Factories that make electronics, optics and medicines need to stop their staff carrying dust into the cleanroom. They need an air shower for one person: a cabin with two doors between gowning room and cleanroom, in which filtered air jets blow the gown clean before the way in opens. The user must be able to set the shower time.

Walls will hide both sides of the cabin, so filters and blowers must come out through the chamber, and the coarse filter without tools. At most one door may be open at a time. A power failure or an emergency stop must free both. The cabin is wiped with 70% isopropanol and stands indoors at 5 to 40 °C. The supply is 380 V, three phases with neutral and earth, 50 Hz. We expect to sell 400 a year.

| Need | Target or limit |
|---|---|
| Floor space, doors shut, all projections included | 1400 mm wide, 1650 mm deep |
| Room height | 2600 mm |
| Delivery | in modules, through a doorway of 800 x 2000 mm |
| Floor out of level | up to 10 mm |
| Free standing room between inward projections | at least 600 x 700 mm |
| Clear width of a fully open door | at least 600 mm |
| Total mass | at most 350 kg |
| Jets, new filters | at least 20 m/s, aimed 25° any way |
| Final filter | H13 or better, EN 1822 |
| Power | at most 2.5 kW |
| Noise | at most 75 dB(A) |
| User | up to 120 kg |
| Pull on a locked door | 300 N |
| Emergency stops, inside and at each door | 600 to 1700 mm above the standing surface (ISO 13850) |

**Design reasoning**

**Air for the jets**

I start with the air, because it sets the thickness of the walls. I choose twelve nozzles, six a side in three rows, each with a 38 mm bore. Their area is 12 × π/4 × 0.038² = 0.0136 m². I aim at 25 m/s, so that loaded filters have something to take away. That needs 0.0136 × 25 × 3600 = 1225 m³/h, or about 610 a side.

The jets alone cost ½ × 1.2 × 25² = 375 Pa. With roughly 110 Pa for a new final filter, 40 Pa for the prefilter and some duct loss, each blower must give about 600 Pa. That is an estimate still to be tested.

One blower on the roof would fit under a 2600 mm ceiling. But its filtered air would then cross the joints between roof and walls on its way to the nozzles, and the blower would have to come down over the user's head. One 1.5 kW blower in a side wall needs a much thicker box, since a standard frame motor of that power is about 300 mm long before it has a wheel. Half its air would also have to cross the cabin to the far nozzles. So each side gets its own blower, filter and six nozzles.

An external-rotor motor of 750 W is only 105 mm long and sits partly inside its wheel. The side boxes can then be 225 mm wide, with 218 mm inside. With a 790 mm chamber the cabin is 790 + 2 × 225 = 1240 mm wide.

The wheel is 206 mm across and its rim runs at π × 0.206 × 2800/60 = 30 m/s. The pressure wanted is 600/(½ × 1.2 × 30²) = 1.1 times the rim's dynamic pressure. Backward-curved vanes seldom give that, so the 40 vanes curve forward. Such a wheel draws more power when the resistance drops, so I keep the motor generous.

The final filter is 760 x 610 x 69 mm and stands behind the nozzle panel. Its opening of 724 x 574 mm sees 0.17/0.416 = 0.41 m/s. Ten clamps a side press its 6 mm gasket to 4 mm. The seat and the laps of the pressure chamber are sealed with silicone, since a leak there would bypass the filter.

Each nozzle is a hollow 80 mm ball of 304 between two pressed rings. EPDM liners in the rings hold it by friction and seal it. The ball's rear mouth is cut at 50° latitude. At 30° of tilt its edge is still 40 × sin 20° = 13.7 mm from the ball's middle plane, past the liner, which ends at 12.4 mm.

**Boxes without a skeleton**

A frame of 40 x 40 x 2 tube round both side boxes takes about 26 m, or 60 kg. It would also use up the whole 1400 mm of width. The pieces as I have sized them already add up to about 300 kg, so that frame on top of them would break the mass limit. The ducts need closed sheet walls anyway, so I let folded boxes carry themselves: posts of 1.2 mm, decks of 1.0 mm, and outer walls of 0.8 mm on ribs.

The modules are a base, two side boxes, two door frames with their leaves, and a roof. The two boxes follow one layout, turned 180° about the cabin's middle, and so do the door sets. Most pieces therefore serve twice.

The base is an upturned pan on two runners and five joists. If one joist bears the whole 1200 N over 938 mm, the moment is 1200 × 0.938/4 = 281 N m. With I about 87 000 mm⁴ and 32 mm to the far fibre, that gives 104 MPa, below the 140 at which the softest DC01 yields.

Three stainless covers close each box toward the chamber. The lower one has thumb screws and carries the prefilter, which wing nuts release. Because it opens without a tool, the blower inlet has its own screwed guard with 6 mm slots. The blower leaves by the same opening, which is 409 mm high against the blower's 375. The final filter leaves behind the nozzle panel.

**Doors that hold, and let go**

A door that swings inward sweeps the floor where the user stands. With a 706 mm leaf and 700 mm of standing room the chamber would have to be over 1400 mm deep instead of 860, with side boxes to match. The doors swing outward. Each leaf is 706 x 1911 x 40 mm, two nested 0.8 mm skins on paper honeycomb, painted steel outside and 304 inside.

A motor bolt can jam while somebody pulls on the door. A magnet lets go when its current stops, which is just what a power failure asks for. With 300 N on the handle, 644 mm from the hinge, the magnet at 556 mm sees 300 × 644/556 = 347 N. It is rated at 1800 N. The three stop buttons lie in series in the feed of the magnets and the blower contactor. One control board reads the door contacts and a beam sensor, and a touch panel sets the time.

A hydraulic closer shuts each door. Its body meets a rubber buffer on the post at 154°, only 110 mm from the hinge line. A 300 N push on the handle becomes 300 × 644/110 = 1.76 kN there, so a 3 mm channel behind the post takes the thrust to both corners. It sees about 53 MPa for each 100 N on the handle, or 160 for the 300 N. That is past DC01's lowest yield of 140, so the channel is S235, which yields at 235.

**Making and building 400 a year**

At this volume laser cutting and press-brake folding suit nearly all the sheet, with no dedicated tools. Most of the painted sheet is DC01. Sheet that the user or the cleaner touches in the chamber is mostly bare 304. Blower sheet is zinc plated and stays upstream of the final filter. Balls, inlet cones and motor dishes are spun. Filter frames and door seals are cut from extruded sections, and foam gaskets are die cut. Only the blower's outlet sleeve needs a rubber mould.

I buy the motors, closers, magnets, switchgear, lamps, glass, filter media and fasteners.

The right box is screwed to the levelled base first, then the door frames and the roof. The left box is drawn up to them and screwed down last, so its slots take up the welding errors and nothing has to be forced between two fixed faces. Seams are caulked, electrics and filters go in, the covers close, and the leaves are hung and their closers linked to the frames.

**Check against the brief**

- Floor space: met, 1240 mm wide and about 1468 mm deep over the closer arms.
- Height: met, 2221 mm over the cable gland with the feet wound out.
- Delivery: met. The longest module, a side box of 225 x 1000 x 2125 mm, goes through on its long edge.
- Level: met, the feet lift 15 mm.
- Standing room: met, about 690 mm between spouts at their worst tilt and 772 mm between the planes of the handles.
- Door width: met, 676 mm fully open. At 90° the inner handle narrows it to 573 mm, so the door must be pushed further for the full width.
- Mass: met by estimate, to be weighed. My budget was 263 kg and the pieces overrun it by nearly 40.
- Aim: met, 30°. Jet speed and noise: to be tested. The blowers stand on rubber mounts behind a soft sleeve to keep the noise down.
- Filter: the medium is H14; the built filter and its seat are to be scanned for leaks.
- Power: met. Even at a power factor of 1 the two motors take 2 × √3 × 380 × 1.7 = 2240 W and the 24 V supply 220 × 0.6 = 130 W, together 2.37 kW of the 2.5 allowed.
- User of 120 kg: the joist holds. The floor sheet bridges 120 mm between joist lips, and a heel there is to be tested; if it leaves a dent, the joists must stand closer.
- Pull of 300 N: the magnet holds. How far the leaf springs at mid-height is to be tested.
- Emergency stops: met. The inner one sits at 1324 mm, and those at the doors at 1600 mm, or 1615 with the feet wound out. Close under the lamps they would come to 1772 mm, 72 too high. At 1600 mm they lie below the upper deck, in the filtered air, so the switch is sealed and its cable passes the deck through a gland.
- One door at a time: missed in one case. At rest both doors are free, so two people who pull at the same moment can open both. Before release, both magnets must be made to hold at rest, and each door needs a button outside, wired to the board, which then frees one door at a time. Every way of the board's sockets is taken, so two more inputs have to be laid out on it first.
- Power failure or stop: met, the magnets let go without current.
- Service: met, filters and blowers leave through the chamber, and thumb screws and wing nuts free the prefilter by hand.
- Shower time: the touch panel has keys to set it. The board's software, which must also keep the way in locked while the jets blow, isn't shown yet and has to be proved before release.
- Wiping, and 5 to 40 °C: to be tested. Isopropanol can craze the beam sensor's acrylic reflector, so one with a glass front must replace it first.

Two weak spots remain. The magnet hangs into the doorway and leaves 1865 mm under it, so a tall user must duck. Before release, door heads and ceiling must rise by 135 mm, to the 2000 mm of the doorway that the modules come through. That makes 2221 + 135 = 2356 mm over the gland and, even if all 300 kg grew in step with the 2180 mm cabinet, 19 kg more, which both limits allow. How the leaves, closers and cables grow with them has still to be worked out, and the main switch, at 1833 mm, must stay below 1900. And the jets slow as the filters load; the final filter must be changed once they fall to 20 m/s. They then take 240 Pa, and prefilter and ducts about 80, which leaves the filter 280 of the blower's 600 Pa, against 110 when new; the blower's test must confirm this.

Three changes due before release aren't in the model yet: it still has 1865 mm under the magnets and an acrylic reflector, and it lacks the outside buttons that free the doors and the magnets' hold at rest.

design.py (build123d, millimetres) builds the pieces and their assembly, and ends with product, the parts list, where each made piece names the folder of its shop programs. Its other words: bodies: what moves as one, the first standing still; joins: how the copies of a body hold; joints: a tree, each at 0 in the pose drawn; stops: copies that meet at the end of a range; loops: pins that close a linkage; order: each copy with the way it comes from, and how far; show: about six seconds of the product at work; carries: the load of its use; yearly: how many are made in a year; spec: the ratings, loads, sizes and flows of such a product; drives: what moves each axis; tools: tool points with their payload; harnesses: wires and cables with their ends, holds and runs, cut to length. Part 1 of 5:

FILE: design.py
"""Single-person modular air shower: two like side boxes and two like door sets, turned 180 degrees about the cabin's middle."""
import math

from build123d import *


# Cabinet
WIDTH, HEIGHT = 1240, 2180
DEPTH = 1000
ROOM_W, ROOM_D, ROOM_H = 790, 860, 1930  # the chamber
BASE_H = 55
T_BASE, T_FRAME, T_SKIN, T_DOOR = 1.5, 1.2, 1, 0.8  # sheet gauges
T_WALL, T_TREAD = 0.8, 0.8  # the outer walls lie on ribs, and the tread is bonded to the base pan
FRAME_R, JOGGLE_R = 2.5, 9  # inside radii of posts and door frames, easy to wipe
CORNER_GAP = 0.15  # between the flanges of a pan
FLOOR_COVE, CEILING_COVE, SEAT_BEAD, LAP_BEAD = 5, 4, 3, 8  # beads of silicone
X_ROOM, Y_FACE, Y_ROOM = ROOM_W / 2, DEPTH / 2, ROOM_D / 2
BOX_W, BOX_H, FRAME_D = (WIDTH - ROOM_W) / 2, HEIGHT - BASE_H, (DEPTH - ROOM_D) / 2
Z_TREAD = BASE_H + T_TREAD
Z_CEILING = Z_TREAD + ROOM_H

# Holes for standard parts
CLEAR = {3: 3.4, 4: 4.5, 5: 5.5, 6: 6.6, 8: 9}
PITCH = {3: 0.5, 4: 0.7, 5: 0.8, 6: 1, 8: 1.25, 10: 1.5}
CLINCH, STANDOFF = {4: 5.4, 5: 6.4, 6: 8.7}, {3: 4.2, 4: 7.1}
M4_WASHER, M5_WASHER, WIDE_WASHER, ARM_WASHER = (4.3, 9, 0.8), (5.3, 10, 1), (4.3, 12, 1), (6.4, 18, 1.6)  # ISO 7089, ISO 7093
FLOAT_HOLE, FLOAT_WASHER = 10, (5.5, 18, 2)  # an M5 screw finds a nut that welding has left 2.5 out in any direction; ISO 7094
STAR_WASHER = {5: (5.3, 10, 0.6), 6: (6.4, 11, 0.7)}  # DIN 6798 A
STUD = 5  # the largest flush stud that clinches in a sheet of 1
WELD_NUT_HOLE, WELD_NUT_H = 12.5, 8  # DIN 929 M10
PILOT, TAPPING_CLEAR, TAPPING_SLOT = 3.3, 4.8, 9  # for tapping screws of 4.2
PORT_D = 20.4  # takes an M20 gland, a grommet or a plug
BARB, BARB_W, BARB_PITCH = 0.4, 0.5, 1.2  # the ribs of soft plugs and bushes
PANEL_HOLE = 22.3  # IEC 60947-5-1 lamps and buttons

# Side box
HEM, HEM_LEG = 4, 6  # a cover's thickness over its hems
X_LEDGE, LEDGE_W, JOGGLE, POST_RETURN = X_ROOM + HEM, 32, 10, 30
Y_LEDGE = Y_ROOM - LEDGE_W
X_BAY, X_WALL = X_LEDGE + T_FRAME, WIDTH / 2 - T_FRAME - T_WALL  # the room inside the box
X_DECK, DECK_W, DECK_L, DECK_RIM = (X_BAY + X_WALL) / 2, X_WALL - X_BAY, DEPTH - 2 * T_FRAME, 20
WALL_L, FILLER_T = DEPTH - 10, 8
SEAMS = (BASE_H + LEDGE_W, 560, 1680, 1986, HEIGHT - LEDGE_W)  # middles of the ledge strips
TONGUE, TONGUE_PLAY = 20, 0.15  # a tongue at each end of a strip sets its height in the post
Z_FLOOR, Z_DECK, Z_LID = BASE_H + T_SKIN, SEAMS[1] + DECK_RIM / 2, SEAMS[2] - DECK_RIM / 2
RIB_W, RIB_H, RIB_LIP, WALL_RIB_L, PANEL_RIB_L = 30, 15, 15, 960, 790  # the wall's ribs end behind the posts' returns
BRACKET_T, BRACKET_LEG = 3, 20  # the channels that take frame screws, feet and eye bolts
LIFT_W, LIFT_L = 40, DECK_W - 4 * T_SKIN
LIFT_Y = [side * (DECK_L / 2 - T_SKIN - LIFT_W / 2) for side in (-1, 1)]  # M10 eye bolts, for transport
CONDUIT_AT, CONDUIT_D, CONDUIT_WALL, CONDUIT_END = (430, 435), 20, 1, 10
CONDUIT_L = Z_LID - Z_DECK + 2 * CONDUIT_END
BUSH_BORE, BUSH_T = 14, 3
INLET_AT, SENSOR_GLAND_AT, TEST_PORT_AT, SENSOR_PORT = (540, 400), (440, 0), (510, -250), 12.3
STOP_GLAND_AT = (550, -470)  # the outer stop switch lies below the plenum deck

# Base
CHANNEL_W, CHANNEL_LIP, CHANNEL_L = 80, 18, DEPTH - 8  # a runner under each side box
JOISTS, JOIST_PITCH, JOIST_W, JOIST_L, JOIST_COPE = 5, 220, 70, 2 * X_DECK - CHANNEL_W, (CHANNEL_LIP + 2, 5)
FLOOR_SCREWS = [(x, y) for x in (425, 590) for y in (-440, -230, 230, 440)]
ANCHOR_Y, ANCHOR_HOLE = (-340, 340), 10  # M8 floor anchors
TREAD_GAP, THRESHOLD_INSET = 1, 4
# Levelling feet, wound right in. They lift the base by up to 15; the joists then carry the tread from runner to runner.
LEVEL_Y, LEVEL_D, LEVEL_SOLE, LEVEL_H, LEVEL_BRACKET_W, Z_LEVEL = (-390, 390), 40, 8, 40, 40, 22

# Covers of the side boxes
COVER_GAP, SCREW_INSET, SCREW_ROW = 1, 20, (-205, 0, 205)
COVER_W, Y_SCREWS = ROOM_D - 2 * COVER_GAP, Y_ROOM - SCREW_INSET
LOWER, MIDDLE, UPPER = range(3)
COVER_Z = [(a + b) / 2 for a, b in zip(SEAMS, SEAMS[1:4])]
COVER_H = [b - a - 2 * COVER_GAP for a, b in zip(SEAMS, SEAMS[1:4])]
SIDE_SCREWS = {MIDDLE: 7, UPPER: 2}
HANGER_PITCH, HANGER_L, KNOB_PITCH = 620, 25, 710  # a cover hangs on two studs while its screws are out, and is pulled off by two knobs
COVER_SLOT = (9, 5.5)  # level: it takes 2.5 of a welded box's width and racking, and 0.75 in the heights, which the strips' tongues set
GASKET_T, GASKET_W, GASKET_HOLE = 4, 20, 12
LEDGE_STANDOFF_L = 4  # the screws draw a cover the last 0.2 onto these, which leaves the gasket squeezed by 30%
GASKET_Z = (T_SKIN + HEM - GASKET_T) / 2  # gaskets and seals are squeezed, but drawn at their free height, into both faces
SLOT_L, SLOT_W, SLOT_PITCH, SLOT_COUNT = 40, 6, (46, 12), (13, 19)
Z_SENSOR, SENSOR_D = 680, 18
Y_INNER_STOP, Z_INNER_STOP = -340, 1380  # in the corner by the entry, clear of a user who turns; ISO 13850: 600 to 1700 above the tread
DISPLAY_AT, DISPLAY_CUT, DISPLAY_SCREWS = (0, 0), (137, 87), (154, 104)
SPEAKER_AT, SPEAKER_STUDS = (240, 0), (56, 56)
SOUND_HOLE, SOUND_PITCH, SOUND_RINGS = 4, 6, 4

# Filters
HEPA_W, HEPA_H, HEPA_D, HEPA_LIP, HEPA_WALL = 760, 610, 69, 20, 1.5
HEPA_OPENING, HEPA_GASKET, HEPA_GASKET_W, HEPA_GASKET_T = (724, 574), (HEPA_W - 4, HEPA_H - 4), 10, 6
HEPA_PACK, POTTING, POTTING_OVER = (HEPA_W - 2 * HEPA_WALL, HEPA_H - 2 * HEPA_WALL), 6, 1
PLEAT_D, PLEATS = 50, 60  # pitch of the pleats
X_SEAT, Z_SHELF, Z_HOOD = 538, 630, 1295
Z_HEPA, HEPA_BACK = Z_SHELF + HEPA_H / 2, 4  # the gap that the clamps leave for the gasket
HEPA_FRONT = HEPA_BACK + HEPA_D
X_STEP = X_SEAT - HEPA_FRONT + T_FRAME  # the riser under the filter is flush with its front
CLAMP_OUT, CLAMP_PITCH, CLAMP_T, CLAMP_W, CLAMP_PLAY, CLAMP_FINGER, CLAMP_HEEL = 18, (440, 265), 3, 30, 2, 18, 32
SEAT_TOP_RIB_L, SEAT_SIDE_RIB_L, SEAT_RIB_DROP = HEPA_W + 2 * (CLAMP_OUT + RIB_LIP) + RIB_W, 592, 5
PRE_W, PRE_H, PRE_D, PRE_LIP, PRE_WALL = 625, 255, 10, 12, 1
PAD, PAD_T, MESH_T, MESH_WIRE, MESH_CELLS = (PRE_W - 2 * PRE_WALL, PRE_H - 2 * PRE_WALL), 6, 2, 1.2, (12, 5)
RAIL_STUDS, END_STUDS, PRE_RAIL_L, PRE_RAIL_LIP, PRE_RAIL_FOOT = (400, PRE_H + 32), PRE_W + 5, 600, 11, 8

# Blower; its pieces are drawn about the shaft, z from the inlet cheek toward the motor
X_FAN, SCROLL_W, T_CHEEK = 470, 104, 1.5
MOUNT_D, MOUNT_H, MOUNT_Y, FOOT_W, FOOT_HOLE, FOOT_DROP = 20, 25, (-115, 160), 26, 16, 175
MOUNT_TAP, MOUNT_STUD, Z_MOUNT = 7, 12, Z_FLOOR + M5_WASHER[2]
Z_FAN = Z_MOUNT + MOUNT_H + FOOT_DROP
OUTLET_Y, OUTLET_UP, FLANGE_T = (70, 180), 197, 3
OUTLET, OUTLET_MID = (OUTLET_Y[1] - OUTLET_Y[0], SCROLL_W), sum(OUTLET_Y) / 2
FLANGE, FLANGE_SCREWS = (154, 128), (136, 80)
SPIRAL = [(OUTLET_Y[1], -158, 168), (-136, -158, 146), (-136, 114, 124), (22, 114, 120), (OUTLET_Y[0], 86, 5)]  # corner, radius; the last is the tongue
CHEEK_RIM = 8
Z_FLANGE = Z_FAN + OUTLET_UP + FLANGE_T
SLEEVE_H, SLEEVE_WALL, SLEEVE_R, SLEEVE_FOLD = Z_DECK - T_SKIN - Z_FLANGE, 2, 4, (5, 24)
SLEEVE_T, SLEEVE_BEAD, SLEEVE_SPACER = 2.5, 0.5, 8  # the bolts clamp through spacers, and press a bead on each flange flat
GUARD_SLOT, GUARD_WEB, GUARD_RINGS, GUARD_SPOKES, GUARD_HUB = 6, 2, 10, 6, 18  # ISO 13857: slots of 6, more than 10 from the vanes
JUNCTION, JUNCTION_UP, JUNCTION_SCREWS, JUNCTION_EAR, JUNCTION_SOCKET = (60, 70, 36), 120, 86, 3, 12
JUNCTION_GLAND, JUNCTION_GLAND_X, JUNCTION_SPACER = 18, -17, 7  # its lock nuts clamp through steel spacers in the plastic ears
INLET_HOLE, CONE_D, CONE_THROAT, CONE_PCD, CONE_BELL, CONE_NECK = 210, 240, 166, 226, 10, 1.5
WHEEL_D, WHEEL_EYE, WHEEL_T, WHEEL_Z = 206, 172, 1.2, 12
BLADES, BLADE_L, BLADE_T, BLADE_ROOT, BLADE_ENTRY, BLADE_TURN, BLADE_R, BLADE_NOSE, BLADE_TAIL, TAB_PLAY = 40, 70, 1, 85, -20, 75, 8, 4, 4, 0.1
MOTOR_L, MOTOR_Z = 105, 133  # the motor's length, and its mounting face
ROTOR_D, ROTOR_NOSE, ROTOR_NOSE_R, ROTOR_FLANGE, ROTOR_PCD = 138, (116, 26), 12, (168, 6), 154
STATOR_D, STATOR_FLANGE, STATOR_PCD, STATOR_BORE = 110, (132, 14), 115, 60
STATOR_SPIGOT, LEAD_OUTLET = (24, 11), 6.5  # the lead leaves the spigot's side so far behind the mounting face
BEARER_D, BEARER_MOUTH, BEARER_FLOOR, BEARER_R, BEARER_DEEP = 240, 200, 138, 4, MOTOR_Z - SCROLL_W - T_CHEEK
ROTOR_Z = WHEEL_Z + BLADE_L + WHEEL_T  # the flange that carries the wheel

# Nozzles
NOZZLE_Y, NOZZLE_Z = (-170, 170), (780, 1150, 1520)
BALL_D, JET_D, T_SPUN, NOZZLE_PORT, RING_D, RING_PCD, NOZZLE_TILT = 80, 38, 0.8, 86, 128, 118, 30
LINER_BORE, LINER_D, LINER_T = 76, 88, 3
BALL_MOUTH, BALL_SHOULDER, SPOUT_TAPER = -50, 46.3, 15  # latitudes at which the sphere ends; half angle of the spout
SPOUT_R, SPOUT_L, SPOUT_LIP = 4, 13, 4
RING_FLAT, RING_R, RING_SLOPE, RING_CONE, RING_BORE = 9.5, 3.2, 60, 10, 78.4  # the bore stays 1.1 clear of the ball
RING_Z = T_SKIN / 2
CROWN_Z = RING_Z + 2 * RING_R * (1 - math.cos(math.radians(RING_SLOPE))) + RING_CONE * math.sin(math.radians(RING_SLOPE))  # where a liner lies in its ring

# Door and frame
LEAF_W, LEAF_Z, DOOR_GAP = 706, (62, 1973), 5
LEAF_T, INNER_RIM, STOP_W = 40, 10, 18
SKIN_GAP = 0.7  # for the adhesive between the rims of the two skins
LEAF_H, Z_LEAF = LEAF_Z[1] - LEAF_Z[0], sum(LEAF_Z) / 2
LINING = [side - 2 * (T_DOOR + SKIN_GAP) for side in (LEAF_W, LEAF_H)]
X_JAMB, Z_HEAD = LEAF_W / 2 + DOOR_GAP, LEAF_Z[1] + DOOR_GAP
FRAME_W, REBATE = X_ROOM - X_JAMB, LEAF_T + DOOR_GAP
Z_ROOF, Z_SOFFIT = Z_HEAD + FRAME_W, Z_HEAD - STOP_W
FRAME_SCREW_Z, FRAME_ANCHOR_L = (350, 850, 1480, 1850), 25
SEAL_W, SEAL_INSET, SEAL_WALL, LIP_R, LIP_SLOPE, LIP_SQUEEZE = 10, 2.5, 1, 0.5, 22, 1.2
SWEEP_L, SWEEP_W, SWEEP_LIPS = LEAF_W - 4, LEAF_T - 2, 20  # its rear lip meets the jamb seals
X_SEAL, Y_SEAL, Z_SEAL = X_JAMB - STOP_W + SEAL_INSET, REBATE - Y_FACE + LIP_SQUEEZE / 2, Z_SOFFIT + SEAL_INSET
WINDOW_W, WINDOW_H, WINDOW_R, Z_WINDOW, BEZEL_W = 468, 1294, 60, 1205, 28
# The panes and their spacer are a sealed unit, which stands on two blocks between the bezels
BEZEL_LAP, PANE_PLAY, PANE_T, PANE_BOND, BEZEL_BOND, EDGE_SEAL = 14, 2, 4, 1, 0.6, 3
SPACER_W, SPACER_DEEP, SPACER_WALL, SPACER_JOINT = 8, LEAF_T - 2 * (PANE_T + PANE_BOND), 1, 1
PANE_IN = BEZEL_LAP + PANE_PLAY
SPACER_IN = PANE_IN + EDGE_SEAL
SETTING_BLOCK_L, SETTING_PITCH, BREATHER_D, BREATHER_Y = 80, 220, 1, (-450, -150, 150, 450)
HINGE_Z, HINGE_L, PIN_D, PIN_HEAD, PIN_TIP = (233, 1376, 1754), 100, 10, 15, 6
HINGE_T, HINGE_PLAY, HINGE_W, HINGE_OUT, HINGE_SCREW_Y, HINGE_SCREW_Z = 3, 0.5, 37, 9, 24, (-36, -12, 12, 36)
X_HINGE, Y_HINGE = -(LEAF_W / 2 - T_DOOR + HINGE_T + HINGE_PLAY), -Y_FACE - HINGE_OUT
PIN_PLAY = 0.3  # in the curled knuckles
BACKING_T, LEAF_BACKING_T = 3, 2  # plates behind the hardware, 2.5 times the sheet that they are welded to
LOCK_BACKING_T, ARMATURE_LEG = 5, 16
HINGE_BACKING, SHOE_BACKING, ARMATURE_BACKING = (22, 140), (70, 20), (240, 32)
CLOSER_BACKING_H, CLOSER_BACKING_LIP, CLOSER_BACKING_END = 44, 14, 100  # its free end lies so far past the closer's middle
STILE_IN, STILE_LEG, STILE_L = HINGE_SCREW_Y - HINGE_OUT, 12, LEAF_H - 6  # the channels in the leaf's upright edges
X_HANDLE, HANDLE_L, HANDLE_D, HANDLE_R = 288, 280, 22, 35
HANDLE_WALL, HANDLE_OUT, ROSE_D, ROSE_T = 3.5, 63, 26, 3
PLUG_L, PLUG_LEAD, SPIGOT_BORE, GROOVE_D, GROOVE_W, GROOVE_Z = 18, 0.5, 8.4, 12, 4.2, 10
PLUG_R = HANDLE_D / 2 - HANDLE_WALL - 0.15
SPACER_D, SPACER_BORE, CORE_T, CORE_ROOM = 16, 12, LEAF_T - 2 * T_DOOR, 4
DOOR_SWING = 154  # the closer cushions the swing, and a rubber buffer on the post ends it

# Closer
X_CLOSER, Z_CLOSER, CLOSER_L, CLOSER_H = -183, 1947, 176, 42
CLOSER_D, CLOSER_EAR, CLOSER_SCREWS, PINION_OUT, PINION_D, PINION_SQUARE = 60, 10, (162, 19), 20, 18, 12
ARM_L, ARM_T, ARM_HUB, ARM_TIP, Z_ARM = 205, 8, 14, 7, LEAF_Z[1] + 3  # the arm's length
X_SHOE, SHOE_W, SHOE_H, SHOE_T, SHOE_OUT, SHOE_SCREWS, SHOE_SCREW_Z = -109, 56, 28, 3, 19, 40, 19
SHOE_NOSE, SHOE_CHAMFER, SHOE_R = 9, 14, 5
LINK_W, LINK_BAR, EYE_L, SLEEVE_L, LINK_NOSE, LINK_TAP, LINK_DRILL = 14, 10, 36, 80, 7, 17, 20
Z_LINK = Z_ARM + ARM_T
PINION = Vector(X_CLOSER, -Y_FACE - PINION_OUT, Z_ARM)
ELBOW, SHOE_PIN = Vector(X_CLOSER, PINION.Y - ARM_L, Z_LINK), Vector(X_SHOE, -Y_FACE - SHOE_OUT, Z_LINK)
ROD_L = 150
PIVOT_D, PIVOT_THREAD, PIVOT_THREAD_L, PIVOT_HEAD, PIVOT_SLOT = 8, 6, 9, (13, 3.1), (1.6, 1.5)  # DIN 923 M6
PIVOT_BORE = PIVOT_D + 0.1

# Door buffer, and the channel that backs it from corner to corner of the post
BUFFER_R, BUFFER_STUD, BUFFER_BACKING_W, BUFFER_BACKING_L = 12.5, 14, 40, 216
X_BUFFER = round((CLOSER_D - HINGE_OUT + BUFFER_R + HINGE_OUT * math.cos(math.radians(DOOR_SWING))) / math.sin(math.radians(DOOR_SWING)) - X_HINGE, 1)
BUFFER_OFF = X_ROOM + BOX_W / 2 - X_BUFFER

# Lock, contact, lamps and buttons
X_LOCK, LOCK_L, LOCK_H, LOCK_D, LOCK_SCREWS, LEAD_HOLE = 200, 170, 35, 21, 150, 8
LOCK_BACKING, LOCK_BACKING_AT, LEAD_NOTCH, LEAD_NOTCH_AT = (LOCK_L, 16), (0, -3.2), (11, 16), (0, 2.5)  # between the bends of the soffit
LOCK_POCKET, LOCK_CLAMPS = (24, 13, 12), 3.5  # the room over its terminals and their pitch
ARMATURE, ARMATURE_PAD, GUIDE_PINS, GUIDE_D, GUIDE_L = (130, 33, 10), 1, 60, 4, 8
LOCK_IN, Z_ARMATURE = LEAF_T + ARMATURE_PAD + ARMATURE[2] + LOCK_D / 2, Z_SOFFIT - LOCK_H / 2 - 1
CONTACT_L, CONTACT_W, CONTACT_T, CONTACT_D, CONTACT_IN = 40, 16, 1, 10, 12
X_LAMPS, Z_RED, Z_GREEN, Z_STOP = 497, 1972, 1872, 1600  # ISO 13850: stops 600 to 1700 up
LAMP_D, MUSHROOM_D, COLLAR_D, COLLAR_T, STOP_STROKE = 29, 58, 74, 2, 4

# Roof and electrics
X_JAMB_PORT, Y_FRAME = X_ROOM - FRAME_W / 2, Y_FACE - FRAME_D / 2
ROOF_PORT_Y, Z_ROOF_PORT, ROOF_PORT_D = (-300, 0, 300), 2065, 32
CEILING_GAP, CEILING_RIB_Y = 1.5, 190
CEILING_L = ROOM_D - 2 * CEILING_GAP
HATCH, HATCH_Y, HATCH_LAP, HATCH_T = (700, 290), 295, 20, 1.2  # the roof is wired from above, through two hatches
ISOLATOR_AT, ISOLATOR, ISOLATOR_WAYS, ISOLATOR_SCREWS, ISOLATOR_SHAFT = (550, 1833), (65, 70, 50), 5, (48, 48), 8  # on the rear face; EN 60204-1: 600 to 1900 up
ESCUTCHEON, ESCUTCHEON_T = (66, 66), 6
LIGHT_CUT, LIGHT_SCREWS = (132, 282), (152, 240)
PLATE_L, PLATE_H, PLATE_T, PLATE_SCREWS = 720, 230, 1.5, (690, 140)
X_PLATE, Z_PLATE = X_WALL - RIB_H - PLATE_T, COVER_Z[UPPER]
WALL_RIB_Z = (810, 1050, Z_PLATE - PLATE_SCREWS[1] / 2, Z_PLATE + PLATE_SCREWS[1] / 2)
DIN_W, DIN_H, DIN_L, DIN_AT, DIN_SCREWS = 35, 7.5, 440, -112, 428  # IEC 60715 rail
# Units on the rail: their places along it; width, height, depth of the shoulders and of the front; terminals in a row
RAIL_UNITS = {"Terminal strip": ((-268,), (62, 48, 34, 40, 10)), "Main breaker": ((-184,), (72, 82, 44, 66, 4)), "Control breaker": ((-137,), (18, 82, 44, 66, 2)),
              "Contactor": ((-100,), (45, 76, 58, 86, 5)), "Overload relay": ((-47, 6), (45, 80, 56, 84, 5)), "Power supply": ((70,), (53, 90, 32, 52, 4))}
TERMINAL_DROP = 12  # from a unit's shoulder to the mouths of its terminals
DUCT_W, DUCT_H, DUCT_WALL, DUCT_SLOT, DUCT_PITCH, DUCT_X, DUCT_Y, DUCT_INSET = 25, 40, 1.5, 8, 20, 125, 100, 40
DUCT_END = DUCT_X - DUCT_W / 2  # the level ducts butt against the upright one
LOWER_DUCT_L, UPPER_DUCT_L, UPRIGHT_DUCT_L = 440, 340, 2 * DUCT_Y + DUCT_W
UPRIGHT_DUCT_SCREWS = 80  # their points stand between the ribs that carry the plate
BOARD, BOARD_R, BOARD_AT, BOARD_SCREWS, STANDOFF_L = (160, 100, 1.6), 2, (255, 0), (150, 90), 10
SOCKET_X = BOARD_SCREWS[0] / 4  # each socket lies between two standoffs
EARTH_AT, BOX_EARTH_AT, ROOF_EARTH_AT, STAR_T, LUG_T = (-330, -35), (500, 440), (0, 100), STAR_WASHER[5][2], 0.8
TIE_W, TIE_H, X_STATION_TIES, X_FEED_TIES, Z_BAY_TIE = 20, 5, 550, 470, 430
PANEL_TIES = {"sensor tie": (0, Z_SENSOR + 90, 90), "stop tie": (Y_INNER_STOP + 130, Z_INNER_STOP, 0), "fork": (0, 1470, 90), "top tie": (60, 1615, 0)}  # y, z and turn, behind the right nozzle panel
SERVICE_LOOP = 750  # lets that panel stand on the tread while it is plugged in, and is too short to hang down to the filter
LAMP_BACK, STOP_BACK, DISPLAY_BACK, SPEAKER_BACK, LIGHT_BACK, SENSOR_BACK, CONTACT_BACK = 40, 44, 28, 26, 18, 32, 16  # depths of the bought units
CLAMP_SPACING, SPEAKER_TAG, LIGHT_TERMINAL = 9, (0, -24, 14), (40, -60)

# Cables and their diameters
MAINS_CABLE, MOTOR_CABLE, PAIR_CABLE = ("5x2.5 cable", 10.6), ("4x1.0 cable", 7), ("2x0.5 cable", 5)
BEAM_CABLE, WALL_CABLE, BUS_CABLE = ("3x0.25 cable", 4.3), ("5x0.34 cable", 5.6), ("4x0.25 screened cable", 5.3)


# ---------------------------------------------------------------- sheet metal and patterns

def corners(size, at=(0, 0)):
    """The four corners of a rectangle."""
    return [(at[0] + i * size[0] / 2, at[1] + j * size[1] / 2) for j in (-1, 1) for i in (-1, 1)]


def pair(pitch, at=(0, 0)):
    return [(at[0] + i * pitch / 2, at[1]) for i in (-1, 1)]


def bolt_circle(d, count, start=0):
    return [(d / 2 * math.cos(a), d / 2 * math.sin(a)) for a in (math.radians(start + 360 * k / count) for k in range(count))]


def strip(start, heading, steps, t):
    """Section of a sheet that lies to the left of a line. A step is a length, or a bend (degrees to the left, inside radius)."""
    at, way = Vector(*start), Vector(1, 0).rotate(Axis.Z, heading)
    sides = [at, at + way.rotate(Axis.Z, 90) * t]
    edges = [Edge.make_line(*sides)]
    for step in steps:
        if isinstance(step, tuple):
            angle, radius = step
            centre = sides[0] + way.rotate(Axis.Z, 90) * (radius + t if angle > 0 else -radius)
            arcs = [[centre + (p - centre).rotate(Axis.Z, angle * k) for k in (0, 0.5, 1)] for p in sides]
            edges += [Edge.make_three_point_arc(*arc) for arc in arcs]
            sides, way = [arc[2] for arc in arcs], way.rotate(Axis.Z, angle)
        else:
            edges += [Edge.make_line(p, p + way * step) for p in sides]
            sides = [p + way * step for p in sides]
    return Face(Wire.combine(edges + [Edge.make_line(*sides)])[0])


def folded(points, t):
    """The same through corner points; the inside radius is one thickness, or a corner's third number."""
    legs = [Vector(*b[:2]) - Vector(*a[:2]) for a, b in zip(points, points[1:])]
    headings = [math.degrees(math.atan2(leg.Y, leg.X)) for leg in legs]
    steps = [legs[0].length]
    for corner, leg, before, after in zip(points[1:], legs[1:], headings, headings[1:]):
        angle, radius = (after - before + 180) % 360 - 180, corner[2] if len(corner) > 2 else t
        setback = (radius + t * (angle > 0)) * math.tan(math.radians(abs(angle) / 2))
        steps[-1] -= setback
        steps += [(angle, radius), leg.length - setback]
    return strip(points[0], headings[0], steps, t)


def run(section, plane, length, both=True):
    """Extrudes a section, about its plane or from it."""
    with BuildSketch(plane) as profile:
        add(section)
    extrude(profile.sketch, amount=length / 2 if both else length, both=both)


def spin(section):
    """Revolves a section, or a list of (radius, z), about z."""
    with BuildSketch(Plane.XZ) as profile:
        if isinstance(section, list):
            Polygon(*section, align=None)
        else:
            add(section)
    revolve(profile.sketch, Axis.Z)


def block(size, z0, z1, at=(0, 0), r=0, mode=Mode.ADD):
    """A rectangle, with corners of radius r, extruded from z0 to z1."""
    with BuildSketch(Plane((*at, z0))) as outline:
        RectangleRounded(*size, r) if r else Rectangle(*size)
    extrude(outline.sketch, amount=z1 - z0, mode=mode)


def boss(d, z0, z1, at=(0, 0), mode=Mode.ADD):
    with Locations((*at, (z0 + z1) / 2)):
        Cylinder(d / 2, abs(z1 - z0), mode=mode)


def hexagon(flats, z0, z1, mode=Mode.ADD):
    with BuildSketch(Plane.XY.offset(z0)) as outline:
        RegularPolygon(flats / 2, 6, major_radius=False)
    extrude(outline.sketch, amount=z1 - z0, mode=mode)


def holes(points, d, plane=Plane.XY, reach=5):
    """Holes that reach so far to each side of a plane."""
    with Locations(plane), Locations(*points):
        Cylinder(d / 2, 2 * reach, mode=Mode.SUBTRACT)


def screw_slots(points, angle=0, size=(TAPPING_SLOT, TAPPING_CLEAR)):
    """Where modules and covers meet: they take up the weldments' tolerances."""
    with BuildSketch() as outlines:
        with Locations(*points):
            SlotOverall(*size, rotation=angle)
    extrude(outlines.sketch, amount=5, both=True, mode=Mode.SUBTRACT)


def opening(size, at=(0, 0), r=0, reach=5):
    block(size, -reach, reach, at, r, Mode.SUBTRACT)


def pan(length, width, rim, t):
    """A sheet with its face on z = 0 and four flanges, up or (rim negative) down, that meet corner to corner."""
    up = 1 if rim > 0 else -1
    for plane, across, along in ((Plane.XZ, length, width), (Plane.YZ, width, length)):
        edge = up * across / 2
        run(folded([(-edge, rim), (-edge, 0), (edge, 0), (edge, rim)], t), plane, along - 4 * t)
        with Locations(plane), Locations(*pair(across - t, (0, rim / 2 + up * t))):
            Box(t, abs(rim) - 2 * t, along - 2 * (t + CORNER_GAP))


def hat(width, height, lip, t):
    """Section of a hat channel with its lips on y = 0."""
    x = width / 2 - t
    return folded([(-width / 2 - lip, 0), (-x, 0), (-x, height - t), (x, height - t), (x, 0), (width / 2 + lip, 0)], t)


def rib(length):
    run(hat(RIB_W, RIB_H, RIB_LIP, T_SKIN), Plane.YZ, length)


def channel(width, leg, length, t, r, middle=Plane.XZ):
    """Square to its middle plane, its back on z = 0."""
    run(folded([(-width / 2, leg), (-width / 2, 0, r), (width / 2, 0, r), (width / 2, leg)], t), middle, length)


def bracket(width, length, hole):
    channel(width, BRACKET_LEG, length, BRACKET_T, BRACKET_T)
    holes([(0, 0)], hole)


def on_deck(*points):
    """Points of the plan, measured from the middle of a deck."""
    return [(x - X_DECK, y) for x, y in points]


# ---------------------------------------------------------------- base

def make_base_pan():
    with BuildPart() as part:
        pan(WIDTH, DEPTH, -BASE_H, T_BASE)
        holes([(side * x, y) for side in (-1, 1) for x, y in FLOOR_SCREWS], PILOT)
        holes([(side * X_DECK, y) for side in (-1, 1) for y in ANCHOR_Y + LEVEL_Y], PORT_D + 6)  # tools reach the floor anchors and the feet
    return part.part


def make_base_channel():
    with BuildPart() as part:
        run(hat(CHANNEL_W, BASE_H - T_BASE, CHANNEL_LIP, T_FRAME), Plane.XZ, CHANNEL_L)
        holes([(0, y) for y in ANCHOR_Y], ANCHOR_HOLE, Plane.XY.offset(BASE_H))
        holes([(0, y) for y in LEVEL_Y], LEVEL_D + 4, Plane.XY.offset(BASE_H))
    return part.part


def make_floor_joist():
    """Its ends are coped round the runners' lips and butt on their walls."""
    cope, deep = JOIST_COPE
    with BuildPart() as part:
        run(hat(JOIST_W, BASE_H - T_BASE, RIB_LIP, T_SKIN), Plane.YZ, JOIST_L)
        for at in pair(JOIST_L):
            opening((2 * cope, 2 * JOIST_W), at, reach=deep)
    return part.part


def make_foot_bracket():
    """Its legs span the base channel from wall to wall."""
    with BuildPart() as part:
        bracket(LEVEL_BRACKET_W, CHANNEL_W - 2 * T_FRAME, WELD_NUT_HOLE)
    return part.part


def make_tread():
    with BuildPart() as part:
        block((2 * (X_LEDGE - TREAD_GAP), ROOM_D - 2 * TREAD_GAP), 0, T_TREAD, r=2)
        block((2 * (X_JAMB - STOP_W - TREAD_GAP), DEPTH - 2 * THRESHOLD_INSET), 0, T_TREAD, r=2)  # thresholds
    return part.part


# ---------------------------------------------------------------- side box

def top_row(cover):
    return COVER_H[cover] / 2 + COVER_GAP - SCREW_INSET


def cover_screws(cover):
    """Screws of a cover, from its middle. The lower cover, which the suction draws shut, has four thumb screws."""
    top = top_row(cover)
    if cover == LOWER:
        return corners((2 * SCREW_ROW[-1], 2 * top))
    count = SIDE_SCREWS[cover]
    sides = [(y, top * (2 * k / (count - 1) - 1)) for y in (-Y_SCREWS, Y_SCREWS) for k in range(count)]
    return sides + [(y, z) for z in (-top, top) for y in SCREW_ROW]


def cover_hangers(cover):
    return pair(HANGER_PITCH, (0, top_row(cover)))


COVER_SCREWS = [(y, COVER_Z[cover] + z) for cover in range(3) for y, z in cover_screws(cover)]
HANGERS = [(y, COVER_Z[cover] + z) for cover in range(3) for y, z in cover_hangers(cover)]
ROOF_SCREWS = [(y, z) for y in SCREW_ROW for z in (SEAMS[3] + SCREW_INSET, SEAMS[4] - SCREW_INSET)]


def post_section():
    """Face of a side box, with the return that takes the door frame and the joggled ledge that takes the covers."""
    step = FRAME_D - 2  # the ledge is flat from the door frame on
    return folded([(HEM, FRAME_D + LEDGE_W), (HEM, step, JOGGLE_R), (0, step - JOGGLE, JOGGLE_R), (0, 0, FRAME_R), (BOX_W, 0, FRAME_R), (BOX_W, POST_RETURN)], T_FRAME)


def post():
    run(post_section(), Plane.XY, BOX_H, both=False)
    holes([(FRAME_D / 2, z - BASE_H) for z in FRAME_SCREW_Z], FLOAT_HOLE, Plane.YZ)
    holes([(Y_FACE + y, z - BASE_H) for y, z in COVER_SCREWS if y == -Y_SCREWS], STANDOFF[4], Plane.YZ.offset(HEM))
    with BuildSketch(Plane.YZ) as notches:
        with Locations([(FRAME_D + LEDGE_W, z - BASE_H) for z in SEAMS]):
            RectangleRounded(2 * TONGUE, TONGUE + TONGUE_PLAY, 0.5)
    extrude(notches.sketch, amount=2 * HEM, mode=Mode.SUBTRACT)


def make_signal_post():
    with BuildPart() as part:
        post()
        holes([(X_LAMPS - X_ROOM, z - BASE_H) for z in (Z_RED, Z_GREEN, Z_STOP)], PANEL_HOLE, Plane.XZ)
    return part.part


def on_post(*points):
    """Points of the elevation, measured from the post's inner foot."""
    return [(x - X_ROOM, z - BASE_H) for x, z in points]


def make_plain_post():
    with BuildPart() as part:
        post()
        holes(on_post((X_BUFFER, Z_CLOSER)), CLEAR[6], Plane.XZ)
        mirror(about=Plane.XZ, mode=Mode.REPLACE)
    return part.part


def make_isolator_post():
    with BuildPart() as part:
        add(make_plain_post())
        holes(on_post(ISOLATOR_AT), ISOLATOR_SHAFT + 4, Plane.XZ)
        holes(on_post(*corners(ISOLATOR_SCREWS, ISOLATOR_AT)), CLEAR[4], Plane.XZ)
    return part.part


def make_buffer_backing():
    with BuildPart() as part:
        channel(BUFFER_BACKING_W, BRACKET_LEG, BUFFER_BACKING_L, BRACKET_T, BRACKET_T, Plane.YZ.offset(BUFFER_OFF))
        holes([(0, 0)], CLEAR[6])
    return part.part


def make_door_buffer():
    with BuildPart() as part:
        Sphere(BUFFER_R, arc_size1=0, align=None)
        shank(6, BUFFER_STUD)
    return part.part


def make_side_wall():
    with BuildPart() as part:
        block((WALL_L, BOX_H), 0, T_WALL)
    return part.part


def make_wall_rib():
    with BuildPart() as part:
        rib(WALL_RIB_L)
        holes(pair(PLATE_SCREWS[0]), CLINCH[5], Plane.XY.offset(RIB_H))
    return part.part


MOUNTS = [(x, y) for x in (X_FAN - FOOT_HOLE, X_FAN + SCROLL_W + FOOT_HOLE) for y in MOUNT_Y]
OUTLET_AT = (X_FAN + SCROLL_W / 2, OUTLET_MID)
OUTLET_SCREWS = corners(FLANGE_SCREWS[::-1], OUTLET_AT)


def make_floor_pan():
    with BuildPart() as part:
        pan(DECK_W, DECK_L, DECK_RIM, T_SKIN)
        screw_slots(on_deck(*FLOOR_SCREWS))
        holes(on_deck(*MOUNTS), STUD)
        holes([(0, y) for y in ANCHOR_Y + LEVEL_Y], PORT_D)
    return part.part


def make_blower_deck():
    with BuildPart() as part:
        pan(DECK_W, DECK_L, -DECK_RIM, T_SKIN)
        opening(OUTLET[::-1], *on_deck(OUTLET_AT), r=2)
        holes(on_deck(*OUTLET_SCREWS), CLINCH[5])
        holes(on_deck(TEST_PORT_AT), SENSOR_PORT)  # pressure and aerosol are sampled here, ahead of the HEPA filter
        holes(on_deck(CONDUIT_AT), CONDUIT_D + 0.2)
    return part.part


def make_plenum_deck():
    with BuildPart() as part:
        pan(DECK_W, DECK_L, DECK_RIM, T_SKIN)
        holes(on_deck(CONDUIT_AT), CONDUIT_D + 0.2)
        holes(on_deck(SENSOR_GLAND_AT, STOP_GLAND_AT), SENSOR_PORT)
        holes(on_deck(BOX_EARTH_AT), 5)
    return part.part


def make_top_pan():
    with BuildPart() as part:
        pan(DECK_W, DECK_L, -DECK_RIM, T_SKIN)
        holes(on_deck(INLET_AT), PORT_D)
        holes([(0, y) for y in LIFT_Y], WELD_NUT_HOLE)
    return part.part


def make_lifting_channel():
    with BuildPart() as part:
        bracket(LIFT_W, LIFT_L, WELD_NUT_HOLE)
    return part.part


CLAMPS = [*((x, y, 0 if x > 0 else 180) for row in (-1, 0, 1) for x, y in pair(HEPA_W + 2 * CLAMP_OUT, (0, row * CLAMP_PITCH[1]))),
          *((x, y, 90) for x, y in pair(CLAMP_PITCH[0], (0, HEPA_H / 2 + CLAMP_OUT)))]
CLAMP_STUDS = [(x, y) for x, y, _ in CLAMPS]
SILL_STUDS = pair(CLAMP_PITCH[0], (0, -HEPA_H / 2 - CLAMP_OUT))


def seat_line():
    """Foot, step that the filter stands on, seat and hood."""
    step, wall = X_SEAT - X_STEP, X_SEAT - X_WALL
    foot, shelf, hood = Z_DECK - Z_HEPA, Z_SHELF - T_FRAME - Z_HEPA, Z_HOOD - Z_HEPA
    return [(foot, step + DECK_RIM), (foot, step), (shelf, step), (shelf, -T_FRAME), (hood, -T_FRAME), (hood, wall), (hood + DECK_RIM, wall)]


def make_filter_seat():
    """Parts the pressure chamber from the clean plenum, and takes a 760 x 610 HEPA filter."""
    hood, wall = seat_line()[-2]
    with BuildPart() as part:
        run(folded(seat_line(), T_FRAME), Plane.YZ, DECK_L)
        for at in pair(DECK_L, (0, hood)):  # clears the posts' corners
            block((2 * T_FRAME, 3 * DECK_RIM), wall, wall + 3 * T_FRAME, at, mode=Mode.SUBTRACT)
        opening(HEPA_OPENING, r=4)
        holes(CLAMP_STUDS, STUD)
        holes(SILL_STUDS, STUD, Plane.XY.offset(HEPA_FRONT))
    return part.part


def make_seat_top_rib():
    """The ribs lie behind the clamps, and keep the seat flat under the gasket."""
    with BuildPart() as part:
        rib(SEAT_TOP_RIB_L)
    return part.part


def make_seat_side_rib():
    with BuildPart() as part:
        rib(SEAT_SIDE_RIB_L)
    return part.part


def on_strip(seam, points):
    """Those of the points that lie on a seam's strip, measured from its middle."""
    return [(y, z - SEAMS[seam]) for y, z in points if abs(y) < Y_LEDGE and abs(z - SEAMS[seam]) < LEDGE_W]


def ledge_strip(seam):
    with BuildPart() as part:
        block((2 * Y_LEDGE, 2 * LEDGE_W), 0, T_FRAME)
        block((2 * (Y_LEDGE + TONGUE), TONGUE), 0, T_FRAME, r=1)
        if on_strip(seam, COVER_SCREWS):
            holes(on_strip(seam, COVER_SCREWS), STANDOFF[4])
        if on_strip(seam, HANGERS):
            screw_slots(on_strip(seam, HANGERS), size=COVER_SLOT)
        if on_strip(seam, ROOF_SCREWS):
            screw_slots(on_strip(seam, ROOF_SCREWS), 90)
    return part.part


def make_sill_strip():
    return ledge_strip(0)


def make_ledge_strip():
    """Above and below the nozzle panel."""
    return ledge_strip(2)


def make_ceiling_strip():
    return ledge_strip(3)


def make_top_strip():
    return ledge_strip(4)


def make_deck_filler():
    """Shuts the slot between a deck's front flange and a post, behind the joggle."""
    length = FRAME_D - 2 - T_FRAME
    with BuildPart() as part:
        with BuildSketch():
            Polygon((0, 0), (0, length - 3), (-1, length - 3), (-HEM, length - JOGGLE - 1), (-HEM, FRAME_R), (FRAME_R - HEM, 0), align=None)
        extrude(amount=FILLER_T / 2, both=True)
    return part.part


def make_conduit():
    with BuildPart() as part:
        boss(CONDUIT_D, 0, CONDUIT_L)
        Hole(CONDUIT_D / 2 - CONDUIT_WALL)
    return part.part


# ---------------------------------------------------------------- roof

HATCHES = [(0, -HATCH_Y), (0, HATCH_Y)]
HATCH_SCREWS = [at for share in (1, 1 / 3) for at in corners(((HATCH[0] + HATCH_LAP) * share, HATCH[1] + HATCH_LAP))]
HATCH_NUTS = [(x, y + middle) for _, middle in HATCHES for x, y in HATCH_SCREWS]


def make_roof_pan():
    high = HEIGHT - Z_ROOF
    with BuildPart() as part:
        run(folded([(Y_ROOM, 0), (Y_FACE, 0), (Y_FACE, high), (-Y_FACE, high), (-Y_FACE, 0), (-Y_ROOM, 0)], T_SKIN), Plane.YZ, ROOM_W)
        block((2 * X_LEDGE, CEILING_L), high - T_SKIN, high)
        holes([(side * x, -side * Y_FRAME) for side in (-1, 1) for x in (X_LOCK, X_JAMB_PORT)], PORT_D)  # leads of locks and contacts
        for at in HATCHES:
            opening(HATCH, at, 10, high)
        holes(HATCH_NUTS, CLINCH[4], Plane.XY.offset(high))
        holes([ROOF_EARTH_AT], STUD, Plane.XY.offset(high))
    return part.part


def make_hatch_lid():
    with BuildPart() as part:
        block([side + 2 * HATCH_LAP for side in HATCH], 0, HATCH_T, r=6)
        holes(HATCH_SCREWS, CLEAR[4])
    return part.part


def make_ceiling():
    """Folded up on all four sides; a rib crosses it at each end of the light."""
    high = HEIGHT - T_SKIN - Z_CEILING
    with BuildPart() as part:
        run(folded([(DECK_RIM - X_LEDGE, high), (-X_LEDGE, high), (-X_LEDGE, 0), (X_LEDGE, 0), (X_LEDGE, high), (X_LEDGE - DECK_RIM, high)], T_SKIN), Plane.XZ, CEILING_L - 4 * T_SKIN)
        channel(CEILING_L, DECK_RIM, 2 * X_LEDGE - 4 * T_SKIN, T_SKIN, T_SKIN, Plane.YZ)
        opening(LIGHT_CUT, r=4)
        holes(corners(LIGHT_SCREWS), CLINCH[4])
        holes([(y, z - Z_CEILING) for y, z in ROOF_SCREWS], CLINCH[4], Plane.YZ, ROOM_W)
        holes([(y, Z_ROOF_PORT - Z_CEILING) for y in ROOF_PORT_Y], ROOF_PORT_D, Plane.YZ, ROOM_W)
    return part.part


# ---------------------------------------------------------------- silicone in the joints

def groove_section(r):
    """The room that a bend of outside radius r leaves in a corner."""
    with BuildSketch() as section:
        Rectangle(r, r, align=Align.MIN)
        Circle(r, align=Align.MIN, mode=Mode.SUBTRACT)
    return section.face()


def make_face_caulking():
    """Flush with the face, between the side boxes, the door frame and the roof."""
    with BuildPart() as part:
        run(groove_section(FRAME_R + T_FRAME), Plane((X_ROOM, 0, 0)), BOX_H, both=False)
        mirror(about=Plane.YZ)
        run(Pos(0, Z_ROOF - BASE_H) * groove_section(2 * T_SKIN), Plane.YZ, ROOM_W)
    return part.part


def make_chamber_caulking():
    """One loop: along the tread, up behind the jambs and across the ceiling's ends. The covers stay free."""
    high = Z_CEILING - BASE_H
    with BuildPart() as part:
        with BuildSketch(Plane((X_ROOM, -Y_FACE, 0))):
            with Locations((HEM, FRAME_D)):
                Rectangle(HEM, HEM, align=Align.MAX)
            add(post_section(), mode=Mode.SUBTRACT)
        extrude(amount=high)
        with BuildSketch(Plane.XZ.shift_origin((X_LEDGE, 0, T_TREAD))):
            Polygon((0, FLOOR_COVE), (-FLOOR_COVE, 0), (-TREAD_GAP, 0), (-TREAD_GAP, -T_TREAD), (0, -T_TREAD), align=None)
        extrude(amount=Y_ROOM)
        with BuildSketch(Plane.YZ.shift_origin((0, -Y_ROOM, high))):
            Polygon((0, 2 * CEILING_COVE), (0, -CEILING_COVE), (CEILING_COVE, 0), (CEILING_GAP, 0), (CEILING_GAP, 2 * CEILING_COVE), align=None)
        extrude(amount=X_LEDGE - 2 * T_SKIN)
        mirror(about=Plane.YZ)
        mirror(about=Plane.XZ)
    return part.part


def make_seat_caulking():
    """All round the filter seat, round the pressure chamber's floor, and from deck to deck over both laps of the outer wall, so that no unfiltered air passes."""
    seat, ((foot, lip), *bends, (top, wall)) = make_filter_seat(), seat_line()
    floor = Plane.XZ.offset(-foot).shift_origin((0, foot, wall))
    with BuildPart() as part:  # section of the bead
        run(folded([(foot, lip + SEAT_BEAD), *((*at, T_FRAME / 2) for at in bends), (top + SEAT_BEAD, wall)], T_FRAME + SEAT_BEAD), Plane.YZ, DECK_L)
        block((DECK_L - 2 * SEAT_BEAD, top - foot), wall, lip, (0, (foot + top) / 2), mode=Mode.SUBTRACT)
        with BuildSketch(floor):
            Rectangle(DECK_L, X_WALL - X_STEP, align=(Align.CENTER, Align.MIN))
            with Locations((0, SEAT_BEAD)):
                Rectangle(DECK_L - 2 * SEAT_BEAD, BOX_W, align=(Align.CENTER, Align.MIN), mode=Mode.SUBTRACT)
        extrude(amount=-SEAT_BEAD)
        with BuildSketch(floor):
            Polygon((DECK_L / 2, -T_WALL), (DECK_L / 2, LAP_BEAD), (DECK_L / 2 - LAP_BEAD, 0), (WALL_L / 2, 0), (WALL_L / 2, -T_WALL), align=None)
            mirror(about=Plane.YZ)
        extrude(amount=Z_DECK - Z_LID)
        with BuildSketch(Plane.XZ.shift_origin((0, 0, wall - T_WALL))):
            RectangleRounded(DECK_L, BOX_W, FRAME_R, align=(Align.CENTER, Align.MIN))
        extrude(amount=BOX_H, both=True, mode=Mode.INTERSECT)
        add(seat, mode=Mode.SUBTRACT)
    return part.part


# ---------------------------------------------------------------- covers and nozzles

def cover_sheet(cover):
    """Face on z = 0, an open hem behind each edge; the hems bear on the ledges."""
    width, height = COVER_W, COVER_H[cover]
    for plane, across, along in ((Plane.XZ, width, height - HEM), (Plane.YZ, height, width - HEM - 2 * HEM_LEG - 1)):
        hem = (180, T_SKIN)
        run(strip((HEM_LEG + (HEM - across) / 2, HEM), 180, [HEM_LEG, hem, across - HEM, hem, HEM_LEG], T_SKIN), plane, along)
    screw_slots(cover_screws(cover), size=COVER_SLOT)
    holes(cover_hangers(cover) + pair(KNOB_PITCH), STUD)


def make_lower_cover():
    columns, rows = SLOT_COUNT
    slots = [((i - (columns - 1 - j % 2) / 2) * SLOT_PITCH[0], (j - (rows - 1) / 2) * SLOT_PITCH[1]) for j in range(rows) for i in range(columns - j % 2)]
    with BuildPart() as part:
        cover_sheet(LOWER)
        holes(corners(RAIL_STUDS) + pair(END_STUDS), 4)
        with BuildSketch():  # return grille
            with Locations(*slots):
                SlotOverall(SLOT_L, SLOT_W)
        extrude(amount=T_SKIN, mode=Mode.SUBTRACT)
    return part.part


NOZZLES = [(y, z) for z in NOZZLE_Z for y in NOZZLE_Y]
RING_SCREWS = bolt_circle(RING_PCD, 3, 90)


def make_nozzle_panel():
    ports = [(y, z - COVER_Z[MIDDLE]) for y, z in NOZZLES]
    with BuildPart() as part:
        cover_sheet(MIDDLE)
        holes(ports, NOZZLE_PORT)
        holes([(y + u, z + v) for y, z in ports for u, v in RING_SCREWS], CLEAR[4])
        holes([(0, Z_SENSOR - COVER_Z[MIDDLE])], SENSOR_D + 0.3)
        holes([(Y_INNER_STOP, Z_INNER_STOP - COVER_Z[MIDDLE])], PANEL_HOLE)
    return part.part


def make_upper_cover():
    with BuildPart() as part:
        cover_sheet(UPPER)
    return part.part

def make_control_cover():
    with BuildPart() as part:
        cover_sheet(UPPER)
        opening(DISPLAY_CUT, DISPLAY_AT, r=2)
        holes(corners(DISPLAY_SCREWS, DISPLAY_AT), CLINCH[4])
        holes(corners(SPEAKER_STUDS, SPEAKER_AT), 4)
        holes([(0, 0), *(p for ring in range(1, SOUND_RINGS + 1) for p in bolt_circle(2 * SOUND_PITCH * ring, 6 * ring))], SOUND_HOLE, Plane((*SPEAKER_AT, 0)))
    return part.part


def cover_gasket(cover):
    size = Vector(2 * Y_SCREWS, COVER_H[cover] + 2 * (COVER_GAP - SCREW_INSET))
    with BuildPart() as part:
        block((size.X + GASKET_W, size.Y + GASKET_W), 0, GASKET_T, r=2)
        opening((size.X - GASKET_W, size.Y - GASKET_W), r=2)
        holes(cover_screws(cover), GASKET_HOLE)
        holes(cover_hangers(cover), CLEAR[STUD])
    return part.part


def make_lower_gasket():
    return cover_gasket(LOWER)


def make_panel_gasket():
    return cover_gasket(MIDDLE)


def make_upper_gasket():
    return cover_gasket(UPPER)


def make_panel_rib():
    with BuildPart() as part:
        rib(PANEL_RIB_L)
    return part.part


def ball_section():
    start = Vector(BALL_D / 2, 0).rotate(Axis.Z, BALL_MOUTH)
    sphere, neck, lip = (BALL_SHOULDER - BALL_MOUTH, BALL_D / 2 - T_SPUN), (SPOUT_TAPER - BALL_SHOULDER, SPOUT_R), (90 - SPOUT_TAPER, 2 * T_SPUN)
    return strip(start, 90 + BALL_MOUTH, [sphere, neck, SPOUT_L, lip, SPOUT_LIP], T_SPUN)


def make_nozzle_ball():
    """A hollow ball, open behind, that narrows to the spout."""
    with BuildPart() as part:
        spin(ball_section())
        Hole(JET_D / 2)
    return part.part


RING_LINE = [RING_FLAT, (-RING_SLOPE, RING_R), RING_CONE, (RING_SLOPE, RING_R - T_SPUN), RING_BORE / 4]


def make_nozzle_ring():
    """Socket flange; turned over, it is the retaining ring."""
    with BuildPart() as part:
        spin(strip((RING_D / 2, T_SPUN), 180, RING_LINE, T_SPUN))
        Hole(RING_BORE / 2)
        holes(RING_SCREWS, CLEAR[4])
    return part.part


def make_nozzle_liner():
    """One is bonded into the crown of each ring, with a cyanoacrylate for EPDM. The ball rides on these two alone, squeezing them by 0.9."""
    return make_washer(LINER_BORE, LINER_D, LINER_T)


# ---------------------------------------------------------------- filters

def filter_channel(depth, lip, wall):
    """Extruded section, its back on x = 0."""
    with BuildSketch() as section:
        Rectangle(lip, depth, align=Align.MIN)
        with Locations((wall, wall)):
            Rectangle(lip, depth - 2 * wall, align=Align.MIN, mode=Mode.SUBTRACT)
        fillet(section.vertices().group_by(Axis.X)[0], wall)
    return section.face()


def filter_bar(length, depth, lip, wall):
    """The channel, mitred at both ends, its back on y = 0."""
    with BuildPart() as part:
        run(filter_channel(depth, lip, wall), Plane.YZ, length)
        with BuildSketch():
            Trapezoid(length, lip, 45, align=(Align.CENTER, Align.MIN))
        extrude(amount=depth, mode=Mode.INTERSECT)
    return part.part


def make_hepa_long_bar():
    return filter_bar(HEPA_W, HEPA_D, HEPA_LIP, HEPA_WALL)


def make_hepa_short_bar():
    return filter_bar(HEPA_H, HEPA_D, HEPA_LIP, HEPA_WALL)


def make_prefilter_long_bar():
    return filter_bar(PRE_W, PRE_D, PRE_LIP, PRE_WALL)


def make_prefilter_short_bar():
    return filter_bar(PRE_H, PRE_D, PRE_LIP, PRE_WALL)


def make_hepa_pack():
    """Pleated glass paper, potted along its four edges."""
    (width, height), fold = HEPA_PACK, 8
    zigzag = [((width - POTTING) * (k / (2 * PLEATS) - 0.5), (PLEAT_D - fold) * (k % 2)) for k in range(2 * PLEATS + 1)]
    with BuildPart() as part:
        block((width, height), -POTTING_OVER, PLEAT_D + POTTING_OVER)
        opening((width - 2 * POTTING, height - 2 * POTTING), reach=HEPA_D)
        with BuildSketch(Plane.XZ):
            Polygon(*zigzag, *[(x, z + fold) for x, z in reversed(zigzag)], align=None)
        extrude(amount=(height - POTTING) / 2, both=True)
    return part.part


def make_mitre_sealant():
    """Runs all round the filter's frame between its lip and the potting, and so shuts the mitres against the unfiltered air."""
    with BuildPart() as part:
        block(HEPA_PACK, HEPA_WALL, (HEPA_D - PLEAT_D) / 2 - POTTING_OVER)
        opening([side - 2 * POTTING for side in HEPA_PACK], reach=HEPA_D)
    return part.part


def make_hepa_gasket():
    with BuildPart() as part:
        block(HEPA_GASKET, 0, HEPA_GASKET_T, r=2)
        opening([side - 2 * HEPA_GASKET_W for side in HEPA_GASKET], r=4, reach=HEPA_GASKET_T)
    return part.part


def make_filter_clamp():
    """Its foot comes down on the seat when the gasket has its squeeze."""
    top, web = HEPA_FRONT, CLAMP_PLAY - CLAMP_OUT
    with BuildPart() as part:
        run(folded([(web - CLAMP_FINGER, top), (web, top), (web, 0), (RIB_W / 2, 0)], CLAMP_T), Plane.XZ, CLAMP_W)
        holes([(0, 0)], CLEAR[STUD])
    return part.part


def make_sill_clamp():
    """Lies on the riser under the filter, and presses its bottom bar."""
    toe = CLAMP_OUT - CLAMP_PLAY + CLAMP_FINGER
    with BuildPart() as part:
        block((CLAMP_W, toe + CLAMP_HEEL), 0, CLAMP_T, (0, (toe - CLAMP_HEEL) / 2), r=3)
        holes([(0, 0)], CLEAR[STUD])
    return part.part
